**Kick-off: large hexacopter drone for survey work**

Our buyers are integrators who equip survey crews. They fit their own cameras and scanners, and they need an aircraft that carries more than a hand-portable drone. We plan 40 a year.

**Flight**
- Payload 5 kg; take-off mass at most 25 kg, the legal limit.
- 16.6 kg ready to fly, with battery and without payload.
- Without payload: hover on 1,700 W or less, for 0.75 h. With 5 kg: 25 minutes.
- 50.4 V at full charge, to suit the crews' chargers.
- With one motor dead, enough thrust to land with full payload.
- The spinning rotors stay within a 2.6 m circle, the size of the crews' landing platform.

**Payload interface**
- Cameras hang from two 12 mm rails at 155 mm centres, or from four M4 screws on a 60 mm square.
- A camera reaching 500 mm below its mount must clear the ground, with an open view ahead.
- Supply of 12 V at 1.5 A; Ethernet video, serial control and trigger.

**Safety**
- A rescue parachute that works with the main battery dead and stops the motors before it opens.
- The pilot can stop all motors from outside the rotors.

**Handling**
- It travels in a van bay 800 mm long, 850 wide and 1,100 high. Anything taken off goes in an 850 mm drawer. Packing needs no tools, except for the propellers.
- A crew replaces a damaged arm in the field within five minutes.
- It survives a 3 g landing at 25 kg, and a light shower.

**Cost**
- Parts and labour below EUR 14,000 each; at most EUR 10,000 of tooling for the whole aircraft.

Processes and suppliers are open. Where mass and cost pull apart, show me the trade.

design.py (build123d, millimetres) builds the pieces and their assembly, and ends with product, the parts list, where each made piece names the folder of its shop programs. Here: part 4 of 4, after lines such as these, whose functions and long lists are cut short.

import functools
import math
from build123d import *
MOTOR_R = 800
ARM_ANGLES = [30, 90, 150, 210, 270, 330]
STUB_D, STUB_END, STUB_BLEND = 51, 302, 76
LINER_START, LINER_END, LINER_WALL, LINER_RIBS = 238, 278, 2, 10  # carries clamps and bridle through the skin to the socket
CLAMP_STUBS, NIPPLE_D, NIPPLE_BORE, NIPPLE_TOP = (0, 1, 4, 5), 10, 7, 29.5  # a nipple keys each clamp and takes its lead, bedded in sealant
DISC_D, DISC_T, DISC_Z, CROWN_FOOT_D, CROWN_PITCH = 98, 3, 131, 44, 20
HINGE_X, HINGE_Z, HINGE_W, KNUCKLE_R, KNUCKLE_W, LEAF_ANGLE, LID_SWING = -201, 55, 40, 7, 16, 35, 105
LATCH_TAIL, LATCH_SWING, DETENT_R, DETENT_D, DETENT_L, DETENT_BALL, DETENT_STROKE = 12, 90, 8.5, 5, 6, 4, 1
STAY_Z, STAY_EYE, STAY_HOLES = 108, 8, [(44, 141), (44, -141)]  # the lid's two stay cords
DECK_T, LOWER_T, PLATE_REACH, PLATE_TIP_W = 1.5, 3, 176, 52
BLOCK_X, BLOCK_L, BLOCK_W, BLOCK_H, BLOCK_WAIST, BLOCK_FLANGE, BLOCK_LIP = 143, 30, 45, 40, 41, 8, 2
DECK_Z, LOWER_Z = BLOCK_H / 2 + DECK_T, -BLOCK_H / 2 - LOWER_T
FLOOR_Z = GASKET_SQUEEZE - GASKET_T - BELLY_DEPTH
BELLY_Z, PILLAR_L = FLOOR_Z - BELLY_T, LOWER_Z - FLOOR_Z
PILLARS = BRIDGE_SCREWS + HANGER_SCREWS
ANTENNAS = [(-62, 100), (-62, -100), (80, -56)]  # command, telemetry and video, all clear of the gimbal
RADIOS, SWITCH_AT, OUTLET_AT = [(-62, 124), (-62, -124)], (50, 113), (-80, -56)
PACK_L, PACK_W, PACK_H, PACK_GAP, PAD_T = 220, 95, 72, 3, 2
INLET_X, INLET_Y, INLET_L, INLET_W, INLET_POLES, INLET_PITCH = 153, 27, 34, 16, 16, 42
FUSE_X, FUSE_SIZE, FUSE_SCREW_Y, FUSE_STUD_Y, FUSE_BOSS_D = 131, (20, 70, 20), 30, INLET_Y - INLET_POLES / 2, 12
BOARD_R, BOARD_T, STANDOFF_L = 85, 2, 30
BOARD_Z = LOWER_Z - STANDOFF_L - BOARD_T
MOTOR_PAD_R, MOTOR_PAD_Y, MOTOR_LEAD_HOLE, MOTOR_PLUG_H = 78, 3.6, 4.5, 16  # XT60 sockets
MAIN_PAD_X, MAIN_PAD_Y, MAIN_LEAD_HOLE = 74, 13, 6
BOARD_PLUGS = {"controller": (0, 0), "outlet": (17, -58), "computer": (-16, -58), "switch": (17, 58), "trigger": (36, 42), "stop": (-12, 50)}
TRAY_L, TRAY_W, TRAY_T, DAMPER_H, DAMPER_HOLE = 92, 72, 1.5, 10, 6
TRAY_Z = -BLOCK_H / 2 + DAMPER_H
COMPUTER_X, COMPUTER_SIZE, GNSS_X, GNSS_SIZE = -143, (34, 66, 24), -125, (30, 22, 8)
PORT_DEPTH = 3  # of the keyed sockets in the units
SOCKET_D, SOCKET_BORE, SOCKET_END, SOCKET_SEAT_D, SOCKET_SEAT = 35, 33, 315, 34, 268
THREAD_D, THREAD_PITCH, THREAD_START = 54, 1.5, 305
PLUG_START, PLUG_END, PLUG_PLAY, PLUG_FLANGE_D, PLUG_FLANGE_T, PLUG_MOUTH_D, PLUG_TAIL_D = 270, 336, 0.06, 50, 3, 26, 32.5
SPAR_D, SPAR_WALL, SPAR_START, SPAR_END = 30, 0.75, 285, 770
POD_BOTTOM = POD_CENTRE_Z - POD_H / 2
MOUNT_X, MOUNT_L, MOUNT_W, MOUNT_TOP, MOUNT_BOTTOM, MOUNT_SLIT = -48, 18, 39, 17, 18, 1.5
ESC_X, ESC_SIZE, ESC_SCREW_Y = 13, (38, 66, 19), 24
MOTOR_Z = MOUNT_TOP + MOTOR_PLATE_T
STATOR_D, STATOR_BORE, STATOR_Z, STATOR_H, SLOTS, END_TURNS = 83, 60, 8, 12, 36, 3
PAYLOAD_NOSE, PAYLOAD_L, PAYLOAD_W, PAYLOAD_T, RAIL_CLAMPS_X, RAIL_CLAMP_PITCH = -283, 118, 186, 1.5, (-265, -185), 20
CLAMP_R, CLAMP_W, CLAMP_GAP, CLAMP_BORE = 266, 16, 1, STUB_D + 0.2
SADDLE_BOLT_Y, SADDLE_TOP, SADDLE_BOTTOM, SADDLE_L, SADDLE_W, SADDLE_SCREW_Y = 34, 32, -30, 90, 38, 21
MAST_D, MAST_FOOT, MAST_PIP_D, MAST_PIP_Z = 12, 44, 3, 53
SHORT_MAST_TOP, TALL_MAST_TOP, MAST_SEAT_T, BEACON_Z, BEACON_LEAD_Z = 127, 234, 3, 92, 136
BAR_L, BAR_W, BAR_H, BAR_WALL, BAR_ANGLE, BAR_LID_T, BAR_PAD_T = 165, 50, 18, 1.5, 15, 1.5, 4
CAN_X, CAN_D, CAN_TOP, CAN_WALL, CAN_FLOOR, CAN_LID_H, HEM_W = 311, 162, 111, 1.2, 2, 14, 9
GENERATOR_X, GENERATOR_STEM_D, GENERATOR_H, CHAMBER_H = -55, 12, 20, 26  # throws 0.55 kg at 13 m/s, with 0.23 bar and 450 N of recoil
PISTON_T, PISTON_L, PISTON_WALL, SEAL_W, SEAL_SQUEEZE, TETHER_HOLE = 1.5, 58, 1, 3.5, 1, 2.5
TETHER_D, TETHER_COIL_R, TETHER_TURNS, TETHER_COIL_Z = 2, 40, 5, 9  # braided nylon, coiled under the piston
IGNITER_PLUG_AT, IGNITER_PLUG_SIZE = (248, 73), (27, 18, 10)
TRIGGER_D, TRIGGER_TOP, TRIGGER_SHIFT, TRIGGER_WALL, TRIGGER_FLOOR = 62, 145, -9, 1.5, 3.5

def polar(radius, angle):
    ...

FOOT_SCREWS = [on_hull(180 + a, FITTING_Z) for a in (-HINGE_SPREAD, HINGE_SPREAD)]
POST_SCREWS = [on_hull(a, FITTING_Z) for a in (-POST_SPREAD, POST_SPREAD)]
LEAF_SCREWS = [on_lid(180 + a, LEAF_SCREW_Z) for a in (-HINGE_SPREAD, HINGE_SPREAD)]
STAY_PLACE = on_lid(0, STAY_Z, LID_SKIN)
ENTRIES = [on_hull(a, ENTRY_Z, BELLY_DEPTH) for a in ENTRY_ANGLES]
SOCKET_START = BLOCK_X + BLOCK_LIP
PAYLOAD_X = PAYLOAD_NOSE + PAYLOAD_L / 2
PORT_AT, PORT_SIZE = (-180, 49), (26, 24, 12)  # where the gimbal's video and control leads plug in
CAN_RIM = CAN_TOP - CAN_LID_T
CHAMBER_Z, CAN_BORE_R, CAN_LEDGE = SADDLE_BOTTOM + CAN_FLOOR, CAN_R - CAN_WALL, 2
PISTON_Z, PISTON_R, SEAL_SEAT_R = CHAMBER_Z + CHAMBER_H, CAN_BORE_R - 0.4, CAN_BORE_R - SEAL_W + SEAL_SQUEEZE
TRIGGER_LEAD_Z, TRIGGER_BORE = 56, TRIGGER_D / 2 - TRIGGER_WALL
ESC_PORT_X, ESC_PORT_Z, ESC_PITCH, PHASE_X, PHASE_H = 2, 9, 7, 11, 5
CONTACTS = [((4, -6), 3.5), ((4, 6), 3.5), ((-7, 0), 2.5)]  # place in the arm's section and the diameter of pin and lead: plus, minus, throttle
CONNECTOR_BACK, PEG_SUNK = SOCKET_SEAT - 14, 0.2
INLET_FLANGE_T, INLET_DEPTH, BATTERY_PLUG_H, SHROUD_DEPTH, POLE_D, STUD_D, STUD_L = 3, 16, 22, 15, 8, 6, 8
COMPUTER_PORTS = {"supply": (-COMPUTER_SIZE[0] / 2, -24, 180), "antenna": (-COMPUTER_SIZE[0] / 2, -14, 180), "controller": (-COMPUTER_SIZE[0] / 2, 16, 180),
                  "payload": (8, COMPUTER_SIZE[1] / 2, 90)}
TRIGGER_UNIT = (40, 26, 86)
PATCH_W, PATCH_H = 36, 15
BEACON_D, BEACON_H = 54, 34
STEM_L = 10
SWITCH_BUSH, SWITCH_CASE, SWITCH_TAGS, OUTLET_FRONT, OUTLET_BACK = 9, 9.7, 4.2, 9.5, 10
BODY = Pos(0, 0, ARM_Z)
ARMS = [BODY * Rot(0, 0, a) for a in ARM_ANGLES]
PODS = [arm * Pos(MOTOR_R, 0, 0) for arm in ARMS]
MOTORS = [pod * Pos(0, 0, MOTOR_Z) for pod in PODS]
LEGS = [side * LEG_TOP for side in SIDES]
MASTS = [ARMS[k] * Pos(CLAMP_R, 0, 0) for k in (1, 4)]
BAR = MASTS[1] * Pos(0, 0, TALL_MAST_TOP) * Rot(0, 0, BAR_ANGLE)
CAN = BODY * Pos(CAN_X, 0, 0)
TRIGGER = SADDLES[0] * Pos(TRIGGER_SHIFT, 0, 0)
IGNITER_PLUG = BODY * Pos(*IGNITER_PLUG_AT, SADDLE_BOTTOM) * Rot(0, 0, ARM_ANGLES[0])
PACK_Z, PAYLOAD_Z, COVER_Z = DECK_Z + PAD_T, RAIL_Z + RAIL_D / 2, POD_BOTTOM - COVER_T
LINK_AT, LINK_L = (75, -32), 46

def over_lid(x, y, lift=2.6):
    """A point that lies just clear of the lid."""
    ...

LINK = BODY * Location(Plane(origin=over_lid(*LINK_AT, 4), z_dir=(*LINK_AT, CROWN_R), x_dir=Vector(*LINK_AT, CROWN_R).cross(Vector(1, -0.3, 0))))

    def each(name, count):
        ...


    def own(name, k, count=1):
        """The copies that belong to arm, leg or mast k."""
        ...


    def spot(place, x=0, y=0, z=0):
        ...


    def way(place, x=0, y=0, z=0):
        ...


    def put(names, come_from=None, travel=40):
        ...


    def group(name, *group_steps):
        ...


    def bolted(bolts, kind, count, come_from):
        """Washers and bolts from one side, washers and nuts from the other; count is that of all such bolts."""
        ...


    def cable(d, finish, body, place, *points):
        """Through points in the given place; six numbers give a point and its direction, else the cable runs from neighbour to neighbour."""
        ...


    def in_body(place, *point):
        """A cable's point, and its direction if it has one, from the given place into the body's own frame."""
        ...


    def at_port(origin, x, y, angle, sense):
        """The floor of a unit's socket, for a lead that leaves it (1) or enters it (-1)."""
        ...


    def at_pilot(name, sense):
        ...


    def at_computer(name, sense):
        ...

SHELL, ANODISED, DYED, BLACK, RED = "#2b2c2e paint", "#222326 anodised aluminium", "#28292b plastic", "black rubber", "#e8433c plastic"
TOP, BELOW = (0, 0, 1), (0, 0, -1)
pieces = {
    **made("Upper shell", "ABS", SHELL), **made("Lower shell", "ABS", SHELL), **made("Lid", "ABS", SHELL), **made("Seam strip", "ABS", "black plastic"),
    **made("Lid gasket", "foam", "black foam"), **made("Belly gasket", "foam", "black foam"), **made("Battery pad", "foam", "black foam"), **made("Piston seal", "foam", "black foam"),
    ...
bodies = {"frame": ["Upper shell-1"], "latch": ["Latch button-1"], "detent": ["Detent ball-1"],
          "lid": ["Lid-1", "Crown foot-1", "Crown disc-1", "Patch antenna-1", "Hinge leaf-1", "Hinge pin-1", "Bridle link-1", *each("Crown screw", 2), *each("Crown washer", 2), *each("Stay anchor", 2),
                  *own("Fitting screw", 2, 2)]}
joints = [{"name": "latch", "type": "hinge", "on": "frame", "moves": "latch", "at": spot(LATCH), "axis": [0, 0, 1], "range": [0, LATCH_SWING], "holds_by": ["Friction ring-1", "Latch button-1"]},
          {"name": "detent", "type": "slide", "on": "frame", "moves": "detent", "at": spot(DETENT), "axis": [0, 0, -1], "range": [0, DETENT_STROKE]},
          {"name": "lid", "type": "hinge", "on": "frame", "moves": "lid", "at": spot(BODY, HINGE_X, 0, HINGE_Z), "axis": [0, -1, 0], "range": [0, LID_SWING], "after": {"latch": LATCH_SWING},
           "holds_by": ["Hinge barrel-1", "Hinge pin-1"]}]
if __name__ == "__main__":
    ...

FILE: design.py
    joins = [["Upper shell-1", "Lower shell-1", "glue"], ["Lid gasket-1", "Upper shell-1", "glue"], ["Belly gasket-1", "Belly plate-1", "glue"],
             *[[name, "Lid-1", "glue"] for name in each("Stay anchor", 2)], ["Patch antenna-1", "Crown disc-1", "glue"], ["Hinge barrel-1", "Hinge foot-1", "glue"], ["Hinge pin-1", "Hinge leaf-1", "press"],
             *[[name, shell, "glue"] for name in each("Seam strip", 6) for shell in ("Upper shell-1", "Lower shell-1")], ["Detent body-1", "Latch post-1", "glue"],
             ["GNSS receiver-1", "Deck-1", "glue"], ["Payload port-1", "Payload plate-1", "glue"], ["Igniter plug-1", "Canister bracket-1", "glue"], ["Piston seal-1", "Piston-1", "glue"],
             ["Latch insert-1", "Latch post-1", "press"], ["Battery pad-1", "Deck-1", "glue"], ["Computer-1", "Deck-1", "glue"], ["Flight controller-1", "Controller tray-1", "glue"],
             ["Receiver-1", "Deck-1", "glue"], ["Telemetry radio-1", "Deck-1", "glue"], ["Mast head-1", "Short mast-1", "glue"], ["Compass puck-1", "Mast head-1", "glue"],
             ["Beacon-1", "Tall mast-1", "glue"], ["Sensor bar-1", "Tall mast-1", "glue"], ["Traffic module-1", "Sensor bar-1", "glue"], ["Survey puck-1", "Sensor bar lid-1", "glue"],
             ["Canister lid-1", "Canister-1", "snap"], ["Trigger unit-1", "Trigger pod-1", "glue"], ["Trigger cap-1", "Trigger pod-1", "snap"], ["Arming pin-1", "Trigger unit-1", "press"],
             *[[name, "Lower shell-1", "snap"] for name in each("Cable grommet", 2)], *[[name, plate, "snap"] for name in each("Damper", 4) for plate in ("Lower plate-1", "Controller tray-1")]]
    for k, n in enumerate((1, 2)):
        joins += [[f"Leg-{n}", f"Leg socket-{n}", "glue"], [f"Battery plug-{n}", f"Battery inlet-{n}", "press"], *[[name, f"Skid-{n}", "press"] for name in own("Skid cap", k, 2)],
                  *[[name, f"Rail hanger-{n}", "snap"] for name in own("Rail grommet", k, 2)], *[[name, f"Rail-{n}", "press"] for name in own("Rail pin", k, 2)]]

    # The electrics.
    # 50.4 V rail: two 6S packs in series through a 250 A fuse; 35 A in hover, 51 A with 5 kg, 131 A at 3400 rpm and 252 A at the motors' peak. Two 6 AWG leads are soldered
    #   to the power board on the bench and go with lugs on the inlets' studs. The current passes the board's shunt and its cut-off, which closes slowly to charge the speed controllers.
    #   Each rotor: 14 AWG pair from an XT60 plug on the board to the arm's connector and on to its 60 A speed controller, three phase leads to the winding, and a throttle lead
    #   from the flight controller; the controller's leads are plugged, with slack to lower the pod's cover. The motors have no brake and no encoder.
    #   Each gives 30 N at 2200 rpm in hover, and 71 N at 3400 rpm and 2.4 N m.
    # Gate supply: 1 mA from the battery through two resistors, held to 12 V by a Zener diode. It feeds nothing else, so no fault on another rail opens the cut-off.
    # 5 V rails: two converters of 3 A on the power board, in one lead to the flight controller. This feeds the command receiver, the telemetry radio, the three
    #   satellite receivers, the beacon and the traffic module through their data leads.
    # 12 V rail: a 3 A converter on the power board, with one resettable fuse for the computer and one for the payload outlet.
    # Data: a serial lead joins computer and flight controller; Ethernet video, gimbal control and trigger run from the computer to the payload port; coax to the video antenna.
    # Stop: each of three shorts the cut-off's gates and so stops all six drives. The pilot's kill switch does so from outside the rotors, by the command receiver and an optocoupler;
    #   it stays on while the safety switch under the belly is worked. The rescue trigger has the other optocoupler, runs on its own cell and fires the gas generator.
    cables, drives, order, fit_arms = [], [], [], []
    BOARD_TOP = BOARD_Z + BOARD_T
    PULL_OUT = SOCKET_END - PLUG_START + 15
    UNSCREWED = 360 * PULL_OUT / THREAD_PITCH

    for k, (arm, pod_place, angle) in enumerate(zip(ARMS, PODS, ARM_ANGLES)):
        n, hand = k + 1, (1, -1)[k % 2]
        propeller, arm_plug = (f"{names[k % 2]}-{k // 2 + 1}" for names in (("Propeller CCW", "Propeller CW"), ("Arm plug", "Arm plug CW")))
        liner = f"Clamp liner-{CLAMP_STUBS.index(k) + 1}" if k in CLAMP_STUBS else f"Stub liner-{k - 1}"
        out, inward, side = way(arm, 1), way(arm, -1), way(arm, 0, 1)
        one = lambda *names: [f"{name}-{n}" for name in names]
        bodies[f"arm {n}"] = [arm_plug, *one("Spar", "Plug peg", "Arm connector", "Cross pin", "Arm fairing", "Motor pod", "Motor clamp", "Pinch screw", "Locating screw", "Motor plate", "Pod cover",
                                   "Speed controller", "Motor base", "Stator core", "Stator winding"), *own("Mount screw", k, 4), *own("Motor screw", k, 4), *own("Cover screw", k, 3),
                              *own("Controller screw", k, 2), *own("Bearing outer ring", k, 2)]
        bodies[f"collar {n}"] = one("Arm collar", "Collar ring")
        bodies[f"rotor {n}"] = [*one("Motor shaft", "Motor bell", "Magnet ring", "Bearing spacer", "Thrust washer", "Thrust screw", "Propeller cap"), propeller,
                                *own("Bearing inner ring", k, 2), *own("Propeller screw", k, 4)]
        joints += [{"name": f"arm {n}", "type": "slide", "on": "frame", "moves": f"arm {n}", "at": spot(arm, SOCKET_END), "axis": out, "range": [0, PULL_OUT],
                    "comes_out": True, "after": {f"collar {n}": UNSCREWED}},
                   {"name": f"collar {n}", "type": "screw", "on": "frame", "moves": f"collar {n}", "at": spot(arm, SOCKET_END), "axis": out, "pitch": THREAD_PITCH, "range": [0, UNSCREWED], "comes_out": True},
                   {"name": f"rotor {n}", "type": "hinge", "on": f"arm {n}", "moves": f"rotor {n}", "at": spot(MOTORS[k]), "axis": [0, 0, hand]}]
        drives.append({"joint": f"rotor {n}", "by": one("Stator core", "Magnet ring"), "rated": 2.6, "peak": 3.6, "speed": 3400 * 6, "brake": False})
        joins += [[*one(a, b), how] for a, b, how in (
            ("Arm socket", "Root block", "glue"), ("Master key", "Arm socket", "press"), ("Dowel", "Arm socket", "press"), ("Socket peg", "Arm socket", "press"), ("Frame connector", "Arm socket", "glue"),
            ("Arm fairing", "Spar", "glue"), ("Motor pod", "Spar", "glue"), ("Motor clamp", "Spar", "clamp"), ("Stator core", "Motor base", "glue"),
            ("Magnet ring", "Motor bell", "glue"), ("Motor shaft", "Motor bell", "press"))]
        joins += [[*one(name), arm_plug, how] for name, how in (("Arm connector", "glue"), ("Spar", "glue"), ("Cross pin", "press"), ("Plug peg", "press"))] + [[liner, *one("Arm socket"), "glue"]]
        joins += [[shell, seat, "glue"] for shell in ("Upper shell-1", "Lower shell-1") for seat in (liner, *one("Arm socket"))] + [[name, f"Motor base-{n}", "press"] for name in own("Bearing outer ring", k, 2)]

        for lane, ((down, y), d), finish in zip((-1, 0, 1), CONTACTS, (RED, BLACK, "white rubber")):
            mouth, end = (SOCKET_START - 4, y, -down, 1, 0, 0), (CONNECTOR_BACK, y, -down)
            if y:
                pad = math.copysign(MOTOR_PAD_Y, y)
                cables.append(cable(d, finish, "frame", arm, (MOTOR_PAD_R, pad, BOARD_TOP + MOTOR_PLUG_H, *TOP), (MOTOR_PAD_R + 13, pad, LOWER_Z + 9), mouth, end))
            else:
                cables.append(cable(d, finish, "frame", BODY, at_pilot(n, 1), *[in_body(arm, *p) for p in (mouth, end)]))
            turn, port, top = (-15, -19, -19)[lane + 1], ESC_X + ESC_PORT_X + lane * ESC_PITCH, ESC_SIZE[1] / 2
            loop = [(turn, y + 30 + turn, -down, 0, 1, 0), (turn, top - 4, -down - (y == 0) * 2, 0, 1, -0.1), ((turn + port) / 2, top - 2 + (port - turn) / 2, -9 if y else -4, 1, 0, -0.3)]
            cables.append(cable(d, finish, f"arm {n}", pod_place, (SPAR_START - MOTOR_R, y, -down), (SPAR_END - MOTOR_R, y, -down, 1, 0, 0), *loop, (port, top - PORT_DEPTH, POD_BOTTOM + ESC_PORT_Z, 0, -1, 0)))
        for y in (-ESC_PITCH, 0, ESC_PITCH):
            low, high, coil = POD_BOTTOM + ESC_SIZE[2] + PHASE_H / 2, MOUNT_TOP - 2.8, STATOR_BORE / 2 + 5
            cables.append(cable(3, BLACK, f"arm {n}", pod_place, (ESC_X + PHASE_X + PORT_DEPTH, y, low, -1, 0, 0), (2, y, low, -1, 0, 0), (2 - (high - low) / 2, y, (high + low) / 2, *TOP), (2, y, high, 1, 0, 0),
                                (coil - 10.8, y, high, 1, 0, 0), (coil, y, MOTOR_Z + STATOR_Z - END_TURNS - 1, *TOP)))

        lower, upper = ([f"Bearing {which} ring-{2 * k + i}" for which in ("outer", "inner")] for i in (1, 2))
        order += [
            group(f"bell {n}", put(one("Motor bell")), put(one("Motor shaft"), TOP), put(one("Magnet ring"), BELOW)),
            group(f"motor {n}", put(one("Motor base")), put(lower, BELOW), put(one("Bearing spacer"), TOP), put(upper, TOP), put(one("Stator core", "Stator winding"), TOP),
                  put(f"@bell {n}", TOP), put(one("Thrust washer"), BELOW), put(one("Thrust screw"), BELOW)),
            group(f"mount {n}", put(one("Motor clamp")), put(one("Motor plate"), TOP), put(own("Mount screw", k, 4), TOP)),
            group(f"cover {n}", put(one("Pod cover")), put(one("Speed controller"), TOP), put(own("Controller screw", k, 2), BELOW)),
            group(f"collar {n}", put(one("Arm collar")), put(one("Collar ring"), inward)),
            group(f"arm {n}", put(one("Spar")), put(arm_plug, inward, 70), put(one("Cross pin"), side), put(one("Plug peg"), BELOW), put(one("Arm connector"), inward), put(f"@collar {n}", out, 480),
                  put(one("Arm fairing"), out, 470), put(one("Motor pod"), out, 180), {"put": [f"@mount {n}"], "path": [[round(19 * v, 3) for v in out], [0, 0, 70]]},
                  put(one("Locating screw", "Pinch screw"), BELOW), put(f"@motor {n}", TOP), put(own("Motor screw", k, 4), BELOW, 60), put(f"@cover {n}", BELOW), put(own("Cover screw", k, 3), BELOW)),
            group(f"root {n}", put(one("Arm socket")), put(one("Socket peg"), BELOW), put(one("Frame connector"), out, 70), put(one("Master key"), TOP), put(one("Dowel"), way(arm, 0, hand)),
                  put(liner, inward, 140), put(one("Root block"), inward), put(one("Clocking screw"), side))]
        fit_arms += [put(f"@arm {n}", out, 70), put(propeller, TOP), put(one("Propeller cap"), TOP), put(own("Propeller screw", k, 4), TOP)]

    for hand in (1, -1):
        pack_end, plug_top, lug_z = PACK_L / 2, DECK_Z + INLET_FLANGE_T + BATTERY_PLUG_H, DECK_Z - INLET_DEPTH - STUD_L / 2
        for pole in (-1, 1):
            y = hand * INLET_Y + pole * INLET_POLES / 2
            cables.append(cable(8, (BLACK, RED)[pole > 0], "frame", BODY, (pack_end, y, plug_top + 32, 1, 0, 0), (INLET_X - 32, y, plug_top + 32, 1, 0, 0), (INLET_X, y, plug_top, *BELOW)))
        outer = hand * (INLET_Y + INLET_POLES / 2)
        cables.append(cable(8, (RED, BLACK)[hand < 0], "frame", BODY, (INLET_X - STUD_D / 2, outer, lug_z, -1, -0.2 * hand, -0.5), (120, hand * 26, LOWER_Z + 2), (100, hand * 18, BOARD_TOP + 11),
                            (MAIN_PAD_X, hand * MAIN_PAD_Y, BOARD_TOP + 4, -1, 0, 0)))
        cables.append(cable(8, (BLACK, RED)[hand < 0], "frame", BODY, (INLET_X - STUD_D / 2, hand * FUSE_STUD_Y, lug_z), (FUSE_X + STUD_D / 2, hand * FUSE_STUD_Y, lug_z)))

    def through_hull(k, sense):
        """The points of a lead that runs out (1) or in (-1) through cable entry k."""
        return [(*(ENTRIES[k] * Pos(0, 0, z)).position, *way(ENTRIES[k], z=sense)) for z in (-7, 2)[::sense]]

    def down_stub(k, top, *rest):
        """The points of a lead that drops into stub k, runs over its socket and root block, and on through the given points of the arm's own frame."""
        down, over, bend = CLAMP_R + 1.5, SOCKET_D / 2 + 2, 9.5
        run = [(down, 0, top, *BELOW), (down, 0, over + bend, *BELOW), (down - bend, 0, over, -1, 0, 0), (LINER_START - 4, 0, over, -1, 0, 0), (PLATE_REACH + 4, 0, DECK_Z + 4, -1, 0, 0), *rest]
        return [in_body(ARMS[k], *p) for p in run]

    def round_nose(y, sense):
        """The points of a lead that rises (1) from under the deck round its nose edge, or drops (-1)."""
        return [(x, y, z, sense * dx, 0, sense * dz) for x, z, dx, dz in ((-164, 8.5, -1, 0), (-176.5, 21, 0, 1), (-164, 33.5, 1, 0))[::sense]]

    def eye(x, y, long, wide, lie):
        """A loop in a bridle line."""
        ring_points = [Vector(lie(x + polar(long, a)[0], y + polar(wide, a)[1])) for a in range(135, 586, 45)]
        return [(*p, *(after - before)) for before, p, after in zip(ring_points, ring_points[1:], ring_points[2:])]

    def round_stub(k, station, start):
        """A bridle's loop round stub k."""
        place, wide, high = BODY.inverse() * ARMS[k], STUB_D / 2 + 5.5, STUB_D / 2 + 3
        return cable(4, RED, "frame", BODY, *[(*spot(place, station + a / 90, polar(wide, start + a)[0], polar(high, start + a)[1]), *way(place, 0, *polar(1, start + a + 90))) for a in range(0, 361, 60)])

    link_ends = [(*(BODY.inverse() * LINK * Pos(x, 0, 0)).position,) for x in (LINK_L / 2, -LINK_L / 2)]
    canister_side = spot(Rot(0, 0, ARM_ANGLES[0]), 240, -27, 14.5)
    gnss, igniter = (GNSS_X, 0, (BLOCK_H - GNSS_SIZE[2]) / 2), (IGNITER_PLUG_SIZE[0] / 2 - PORT_DEPTH, 0, IGNITER_PLUG_SIZE[2] / 2, -1, 0, 0)
    stay_eye = (Rot(0, 0, 90) * STAY_PLACE * Pos(0, 0, -STAY_EYE)).position
    plugs = {name: (x, y, BOARD_TOP + 8, 0, 0, 1) for name, (x, y) in BOARD_PLUGS.items()}
    cables += [
        cable(4, BLACK, "frame", BODY, plugs["controller"], (0, 0, TRAY_Z + TRAY_T)),
        cable(2.5, BLACK, "frame", BODY, plugs["switch"], (23, 72, BOARD_TOP + 22), (44, 103, BOARD_TOP + 19), (*SWITCH_AT, FLOOR_Z + SWITCH_CASE + SWITCH_TAGS, *BELOW)),
        cable(3, BLACK, "frame", BODY, plugs["outlet"], (7, -54, -33), (-20, -46, -31), (-48, -55, -29), (-68, -63, -33), (OUTLET_AT[0] + 2.7, OUTLET_AT[1], FLOOR_Z + OUTLET_BACK, *BELOW)),
        cable(3, BLACK, "frame", BODY, plugs["computer"], (-24, -48, -34.5, -0.7, 0.7, 0), (-52, -30, -34), (-82, -22, -22), (-112, -22, 2), *round_nose(COMPUTER_PORTS["supply"][1], 1), at_computer("supply", -1)),
        cable(2.5, BLACK, "frame", BODY, at_computer("antenna", 1), *round_nose(COMPUTER_PORTS["antenna"][1], -1), (-112, -12, 0), (-78, -10, -25), (-40, -16, -28), (5, -34, -28), (44, -50, -29), (68, -62, -33),
              (*ANTENNAS[2], BELLY_Z + STEM_L, *BELOW)),
        cable(3, BLACK, "frame", BODY, at_computer("controller", 1), *round_nose(COMPUTER_PORTS["controller"][1], -1), (-100, 10, 3), at_pilot("computer", -1)),
        cable(2.5, BLACK, "frame", BODY, at_port(gnss, GNSS_SIZE[0] / 2, 0, 0, 1), at_pilot("gnss", -1)),
        *[cable(2.5, BLACK, "frame", BODY, (radio[0] - 5, radio[1], DECK_Z, *BELOW), (x - 5, 1.1 * y, LOWER_Z), (x, y, BELLY_Z + STEM_L, *BELOW)) for radio, (x, y) in zip(RADIOS, ANTENNAS)],
        *[cable(2.5, BLACK, "frame", BODY, at_pilot(name, 1), (-34, hand * 55, 1), (-52, hand * 105, 2), (x + 5, y, DECK_Z, *TOP)) for name, hand, (x, y) in zip(("receiver", "telemetry"), (1, -1), RADIOS)],
        cable(2, BLACK, "frame", BODY, (*RADIOS[0], DECK_Z, *BELOW), (-60, 112, -8), (-52, 88, -26), (-24, 66, -29), (*plugs["stop"][:3], *BELOW)),
        *[cable(3, BLACK, "frame", BODY, *down_stub(k, top, (136, 0, DECK_Z + 4, -1, 0, 0), (118, -2, DECK_Z - 1), (100, -8, 13), (60, -14, 5)), at_pilot(name, -1))
          for name, k, top in (("compass", 1, SHORT_MAST_TOP + MAST_SEAT_T), ("survey", 4, TALL_MAST_TOP + BAR_H + BAR_LID_T))],
        cable(3, BLACK, "frame", BODY, at_computer("payload", 1), (-128, 75, DECK_Z + 12), (-106, 134, DECK_Z + 10), (-90, 151, DECK_Z - 1), (-90, 156, 2), *through_hull(0, 1),
              (-114, 194, -50), (-140, 192, -118), (-178, 160, -130), (-184, 110, -94), at_port((*PORT_AT, PAYLOAD_Z + PAYLOAD_T + PORT_SIZE[2] / 2), 0, PORT_SIZE[1] / 2, 90, -1)),
        cable(2, BLACK, "frame", BAR, (16, 0, 10, -1, 0, 0), (3, 0, BAR_H + BAR_LID_T, 0, 0, 1)),
        cable(2, BLACK, "frame", MASTS[1], (0, 11, BEACON_Z + BEACON_H, *TOP), (0, MAST_D / 2 - 0.5, BEACON_LEAD_Z, 0, -1, 1), (0, 3, BEACON_LEAD_Z + 10, *TOP), (0, 3, TALL_MAST_TOP + BAR_H + BAR_LID_T)),
        # the lid's stays, which hang in a loop beside the packs
        *[cable(2, BLACK, ["lid"] + ["frame"] * 7, BODY, (0, hand * stay_eye.Y, stay_eye.Z), (-45, hand * 137, 82), (-92, hand * 122, 56), (-60, hand * 130, 38), (10, hand * 128, 38),
                (90, hand * 114, 50), (62, hand * 134, 66), (x, y, DECK_Z, *BELOW)) for hand, (x, y) in zip((1, -1), STAY_HOLES)],
        cable(3, BLACK, ["lid"] * 7 + ["frame"] * 7, BODY, (-PATCH_W / 2, 0, DISC_Z + DISC_T + 4, -1, 0, 0), (-55, 0, DISC_Z + DISC_T + 2), over_lid(-100, 2, 2), over_lid(-135, 2, 2.4), over_lid(-150, 1, 2.4), over_lid(-164, -1, 2.6),
              (-188, -8, 90), (-216, -30, 58), (-216, -46, 15), (-220, -22, -14), *through_hull(1, -1), (-168, 0, 2), at_port(gnss, -GNSS_SIZE[0] / 2, 0, 180, -1)),
        cable(2.5, BLACK, "frame", BODY, *down_stub(0, SADDLE_TOP + TRIGGER_FLOOR, (156, 30, DECK_Z + 6), (128, 62, DECK_Z + 3), (116, 70, 8), (104, 60, LOWER_Z + 2), (78, 38, BOARD_TOP + 24)), (*plugs["trigger"][:3], *BELOW)),
        cable(2.5, BLACK, "frame", BODY, *[in_body(TRIGGER, 0, -y, TRIGGER_LEAD_Z, 0, -1, 0) for y in (TRIGGER_UNIT[1] / 2, TRIGGER_D / 2 + 1)],
              (250, 86, 42), (268, 88, 2), in_body(IGNITER_PLUG, igniter[0] + 12, 0, igniter[2] + 9, *BELOW), in_body(IGNITER_PLUG, *igniter)),
        cable(2.5, BLACK, "frame", BODY, in_body(IGNITER_PLUG, -igniter[0], *igniter[1:]), (221, 52, -26), (216, 36, -38), (236, 12, -54), (CAN_X + GENERATOR_X, 0, CHAMBER_Z - STEM_L, *TOP)),

        # the piston's tether, which lets it leave the bore and vent the gas, and then catches it by stretching
        cable(TETHER_D, "white fabric", "frame", CAN, (0, 0, SADDLE_BOTTOM, *TOP), (0, 0, CHAMBER_Z + 8, *TOP), (6.5, 0, CHAMBER_Z + 14.5, 1, 0, 0), (23, 20, CHAMBER_Z + 12, 0, 1, -0.1),
              *[(*polar(TETHER_COIL_R, 90 + a), CHAMBER_Z + TETHER_COIL_Z + TETHER_D * a / 360, *polar(1, 180 + a), 0) for a in range(0, 360 * TETHER_TURNS + 1, 90)],
              (-23, 20, CHAMBER_Z + 16, 0, -1, -0.1), (-6.5, 0, CHAMBER_Z + 14.5, 1, 0, 0), (0, 0, CHAMBER_Z + 21, *TOP), (0, 0, PISTON_Z + PISTON_T, *TOP)),
        # the bridle: the two lines from the nose are taped to the lid; the two from the tail and the canopy's riser are unhooked at the link before it is opened
        round_stub(2, 243, 100), round_stub(3, 243, 50), round_stub(0, 240, 150), round_stub(5, 242, 80),
        cable(4, RED, ["frame"] + ["lid"] * 7, BODY, (-213, 108, 32), over_lid(-152, 84), over_lid(-128, 84), over_lid(-100, 82), over_lid(-40, 78), over_lid(28, 69), over_lid(62, 35), link_ends[0]),
        cable(4, RED, ["frame"] * 2 + ["lid"] * 5, BODY, (-200, -138, 26), (-172, -130, 50), over_lid(-128, -120, 4), over_lid(-100, -114, 3), over_lid(-40, -99), over_lid(30, -78), link_ends[1]),
        cable(4, RED, "frame", BODY, link_ends[1], over_lid(105, -60, 3), over_lid(140, -58, 4), (180, -42, 92), (206, -8, 84), (198, 36, 82), (198, 68, 58), (211, 86, 33), canister_side),
        cable(4, RED, "frame", BODY, link_ends[1], over_lid(105, -66, 3), over_lid(138, -62, 4), (176, -36, 98), (206, -18, 74), (216, -56, 52), (212, -116, 33)),
        cable(4, RED, "frame", BODY, (CAN_X, 0, CAN_RIM, 0, 0, 1), (CAN_X - 12, 6, CAN_TOP + 12), (272, 32, CAN_TOP + 4), (238, 48, CAN_TOP + 2), (200, 30, 100), (165, -8, 104), over_lid(125, -48, 6), link_ends[1]),
        cable(4, RED, "frame", CAN, *eye(0, 0, 12, 12, lambda x, y: (x, y, CAN_TOP + 4))),
        cable(4, RED, "lid", BODY, *eye(100, -4, 12, 12, over_lid)), cable(4, RED, "lid", BODY, *eye(164, -20, 9, 14, over_lid)),
    ]

    order += [
        group("tray", put("Controller tray-1"), put("Flight controller-1", TOP)),
        group("deck", put("Deck-1"), put("Battery pad-1", TOP), put(each("Battery stop", 2), TOP), put(each("Stop screw", 4), BELOW), put(each("Battery inlet", 2), TOP),
              put(each("Inlet screw", 4), TOP), put(each("Inlet nut", 4), BELOW), put("Main fuse-1", TOP), put(each("Fuse screw", 2), BELOW), put(["Computer-1", "Receiver-1", "Telemetry radio-1"], TOP),
              put("GNSS receiver-1", BELOW)),
        group("bottom", put("Lower shell-1"), *[put(f"Cable grommet-{k + 1}", way(p, z=1), 15) for k, p in enumerate(ENTRIES)], {"put": each("Cable tie", 2), "in_place": "tied"},
              put(each("Seam strip", 6), TOP)),
        group("hatch", put("Belly plate-1"), put(["Belly gasket-1", "Payload outlet-1"], TOP), put([*each("Whip antenna", 3), "Outlet nut-1"], BELOW), put(each("Panel nut", 3), TOP),
              *[{"put": [name], "path": [[0, 0, sense * SWITCH_BUSH], [sense * 3.3, 0, sense * 15]]} for name, sense in (("Safety switch-1", 1), ("Panel nut-4", -1))]),
        group("top", put("Upper shell-1"), put("Hinge foot-1", (-1, 0, 0.4)), put("Latch post-1", (1, 0, 0.4)),
              *[put(f"Fitting screw-{k + 1}", way(p, z=-1), 20) for k, p in enumerate(FOOT_SCREWS + POST_SCREWS)], put("Latch insert-1", TOP), put(["Detent body-1", "Detent ball-1"], TOP), put("Lid gasket-1", TOP)),
        group("lid", put("Lid-1"), put("Hinge leaf-1", (-1, 0, 0.4)), *[put(f"Fitting screw-{k + 5}", way(p, z=-1), 20) for k, p in enumerate(LEAF_SCREWS)], put("Crown foot-1", TOP),
              put("Crown disc-1", TOP), put(each("Crown washer", 2), BELOW), put(each("Crown screw", 2), BELOW), put("Patch antenna-1", TOP), put(each("Stay anchor", 2), BELOW, 70)),
        *[group(f"leg {k + 1}", put(f"Skid tee-{k + 1}"), put(f"Skid-{k + 1}", way(p, 1), 300), *bolted([f"Skid screw-{k + 1}"], "Skid", 2, way(p, 0, 1)),
                put(f"Skid cap-{2 * k + 1}", way(p, 1)), put(f"Skid cap-{2 * k + 2}", way(p, -1)), put(f"Leg-{k + 1}", way(p, z=1), 50), *bolted([f"Tee bolt-{k + 1}"], "Tee", 2, way(p, 0, 1)),
                put(f"Leg socket-{k + 1}", way(p, z=1), 60)) for k, p in enumerate(LEGS)],
        group("payload", put("Payload plate-1"), put(each("Rail", 2), BELOW), put(each("Rail clamp", 4), BELOW), put(each("Rail clamp screw", 8), TOP), put("Payload port-1", TOP)),
        group("short mast", put("Short mast-1"), put("Mast head-1", TOP), put("Compass puck-1", TOP)),
        group("tall mast", put("Tall mast-1"), put("Beacon-1", TOP, 160), put("Sensor bar-1", TOP), put("Traffic module-1", TOP), put("Sensor bar lid-1", TOP), put(each("Bar screw", 4), TOP), put("Survey puck-1", TOP)),
        group("piston", put("Piston-1"), {"put": ["Piston seal-1"], "in_place": "opened"}),
        group("rescue", put("Canister bracket-1"), put(each("Canister beam", 2), BELOW), put("Igniter plug-1", TOP), put("Canister-1", TOP),
              put(each("Canister washer", 4), TOP, 150), put(each("Canister screw", 4), TOP, 150), put(each("Canister nut", 4), BELOW), put("Gas generator-1", TOP, 160),
              put("Generator nut-1", BELOW), put("@piston", TOP, 150), put("Canopy-1", TOP, 130), put("Canister lid-1", TOP)),
        put("Lower plate-1"), *[put(f"@root {k + 1}", TOP) for k in range(6)], put(each("Lower plate screw", 24), BELOW), put(each("Board spacer", 4), BELOW), put(own("Board screw", 0, 4), TOP),
        put(each("Pillar", len(PILLARS)), BELOW), put(each("Pillar screw", len(PILLARS)), TOP), put(each("Damper", 4), TOP), put("Power board-1", BELOW), put(own("Board screw", 1, 4), BELOW),
        put("@tray", TOP), put("@deck", TOP), put(each("Deck screw", 24), TOP), put("@bottom", BELOW, 90), put("@top", TOP, 90),
        put("@hatch", BELOW), put(each("Leg bridge", 2) + each("Rail hanger", 2), BELOW), put(each("Belly screw", len(PILLARS)), BELOW),
        put(own("Rail grommet", 0, 2), (1, 0, 0)), put(own("Rail grommet", 1, 2), (-1, 0, 0)),
        *[step for k, p in enumerate(LEGS) for step in (put(f"@leg {k + 1}", way(p, z=-1), 80), *bolted(own("Leg bolt", k, 2), "Leg", 4, (1, 0, 0)))],
        put("@payload", (-1, 0, 0), 400), put(own("Rail pin", 0, 2), (0, -1, 0)), put(own("Rail pin", 1, 2), (0, 1, 0)),
        put(each("Battery pack", 2), TOP, 100), {"put": each("Battery strap", 2), "in_place": "threaded"}, put(each("Battery plug", 2), TOP, 60),
        put("@lid", TOP, 90), put(["Hinge barrel-1", "Hinge pin-1"], (0, 1, 0), 45), put("Friction ring-1", TOP), put("Latch button-1", TOP), put("Latch screw-1", TOP),
        put(each("Saddle top", 2), TOP), put(each("Saddle bottom", 2), BELOW), put(each("Saddle washer", 4), TOP), put(each("Saddle bolt", 4), TOP, 70), put("@rescue", BELOW, 160), put(each("Saddle nut", 4), BELOW),
        put("Trigger pod-1", TOP), put(each("Trigger screw", 2), TOP, 130), put("Trigger unit-1", TOP, 120), put("Trigger cap-1", TOP), put("Arming pin-1", way(TRIGGER, 0, 1)),
        *[step for k, (p, name) in enumerate(zip(MASTS, ("@short mast", "@tall mast"))) for step in (
            put(f"Mast clamp-{2 * k + 1}", way(p, 0, 1)), put(name, way(p, 0, -1)), put(f"Mast clamp-{2 * k + 2}", way(p, 0, -1)), *bolted(own("Mast screw", k, 3), "Mast", 6, way(p, 0, 1)))],
        put("Bridle link-1", TOP), *fit_arms]

    product = {
        "name": "Heavy-lift hexacopter",
        "yearly": 40,
        "pieces": pieces,
        "bodies": bodies,
        "joints": joints,
        "joins": joins,
        "stops": [{"joint": "lid", "at": LID_SWING, "between": ["Hinge leaf-1", "Hinge foot-1"]},
                  *[{"joint": "latch", "at": angle, "between": ["Latch button-1", "Latch post-1"]} for angle in (0, LATCH_SWING)]],
        "followers": [{"joint": "detent", "between": ["Detent ball-1", "Latch button-1"], "toward": -1}],
        "drives": drives,
        "tools": [{"on": "Payload plate-1", "at": spot(BODY, PAYLOAD_X + 16, 0, PAYLOAD_Z), "payload_kg": 5}],
        "balances": True,
        "cables": cables,
        "order": order,
        "show": [{"move": {f"rotor {k + 1}": turns * 360 for k in range(6)}, "seconds": seconds, "steady": True} for turns, seconds in ((1, 1.5), (4, 1.5), (13, 3))],
        "carries": [{"on": ["Payload plate-1"], "newtons": 50}],
        "spec": {"grams": 16600, "volts": 50.4, "watts": 1700, "run_hours": 0.75,
                 "loads": [{"on": f"Motor plate-{k + 1}", "newtons": 71, "way": [0, 0, 1], "at": spot(MOTORS[k])} for k in range(6)]},
    }
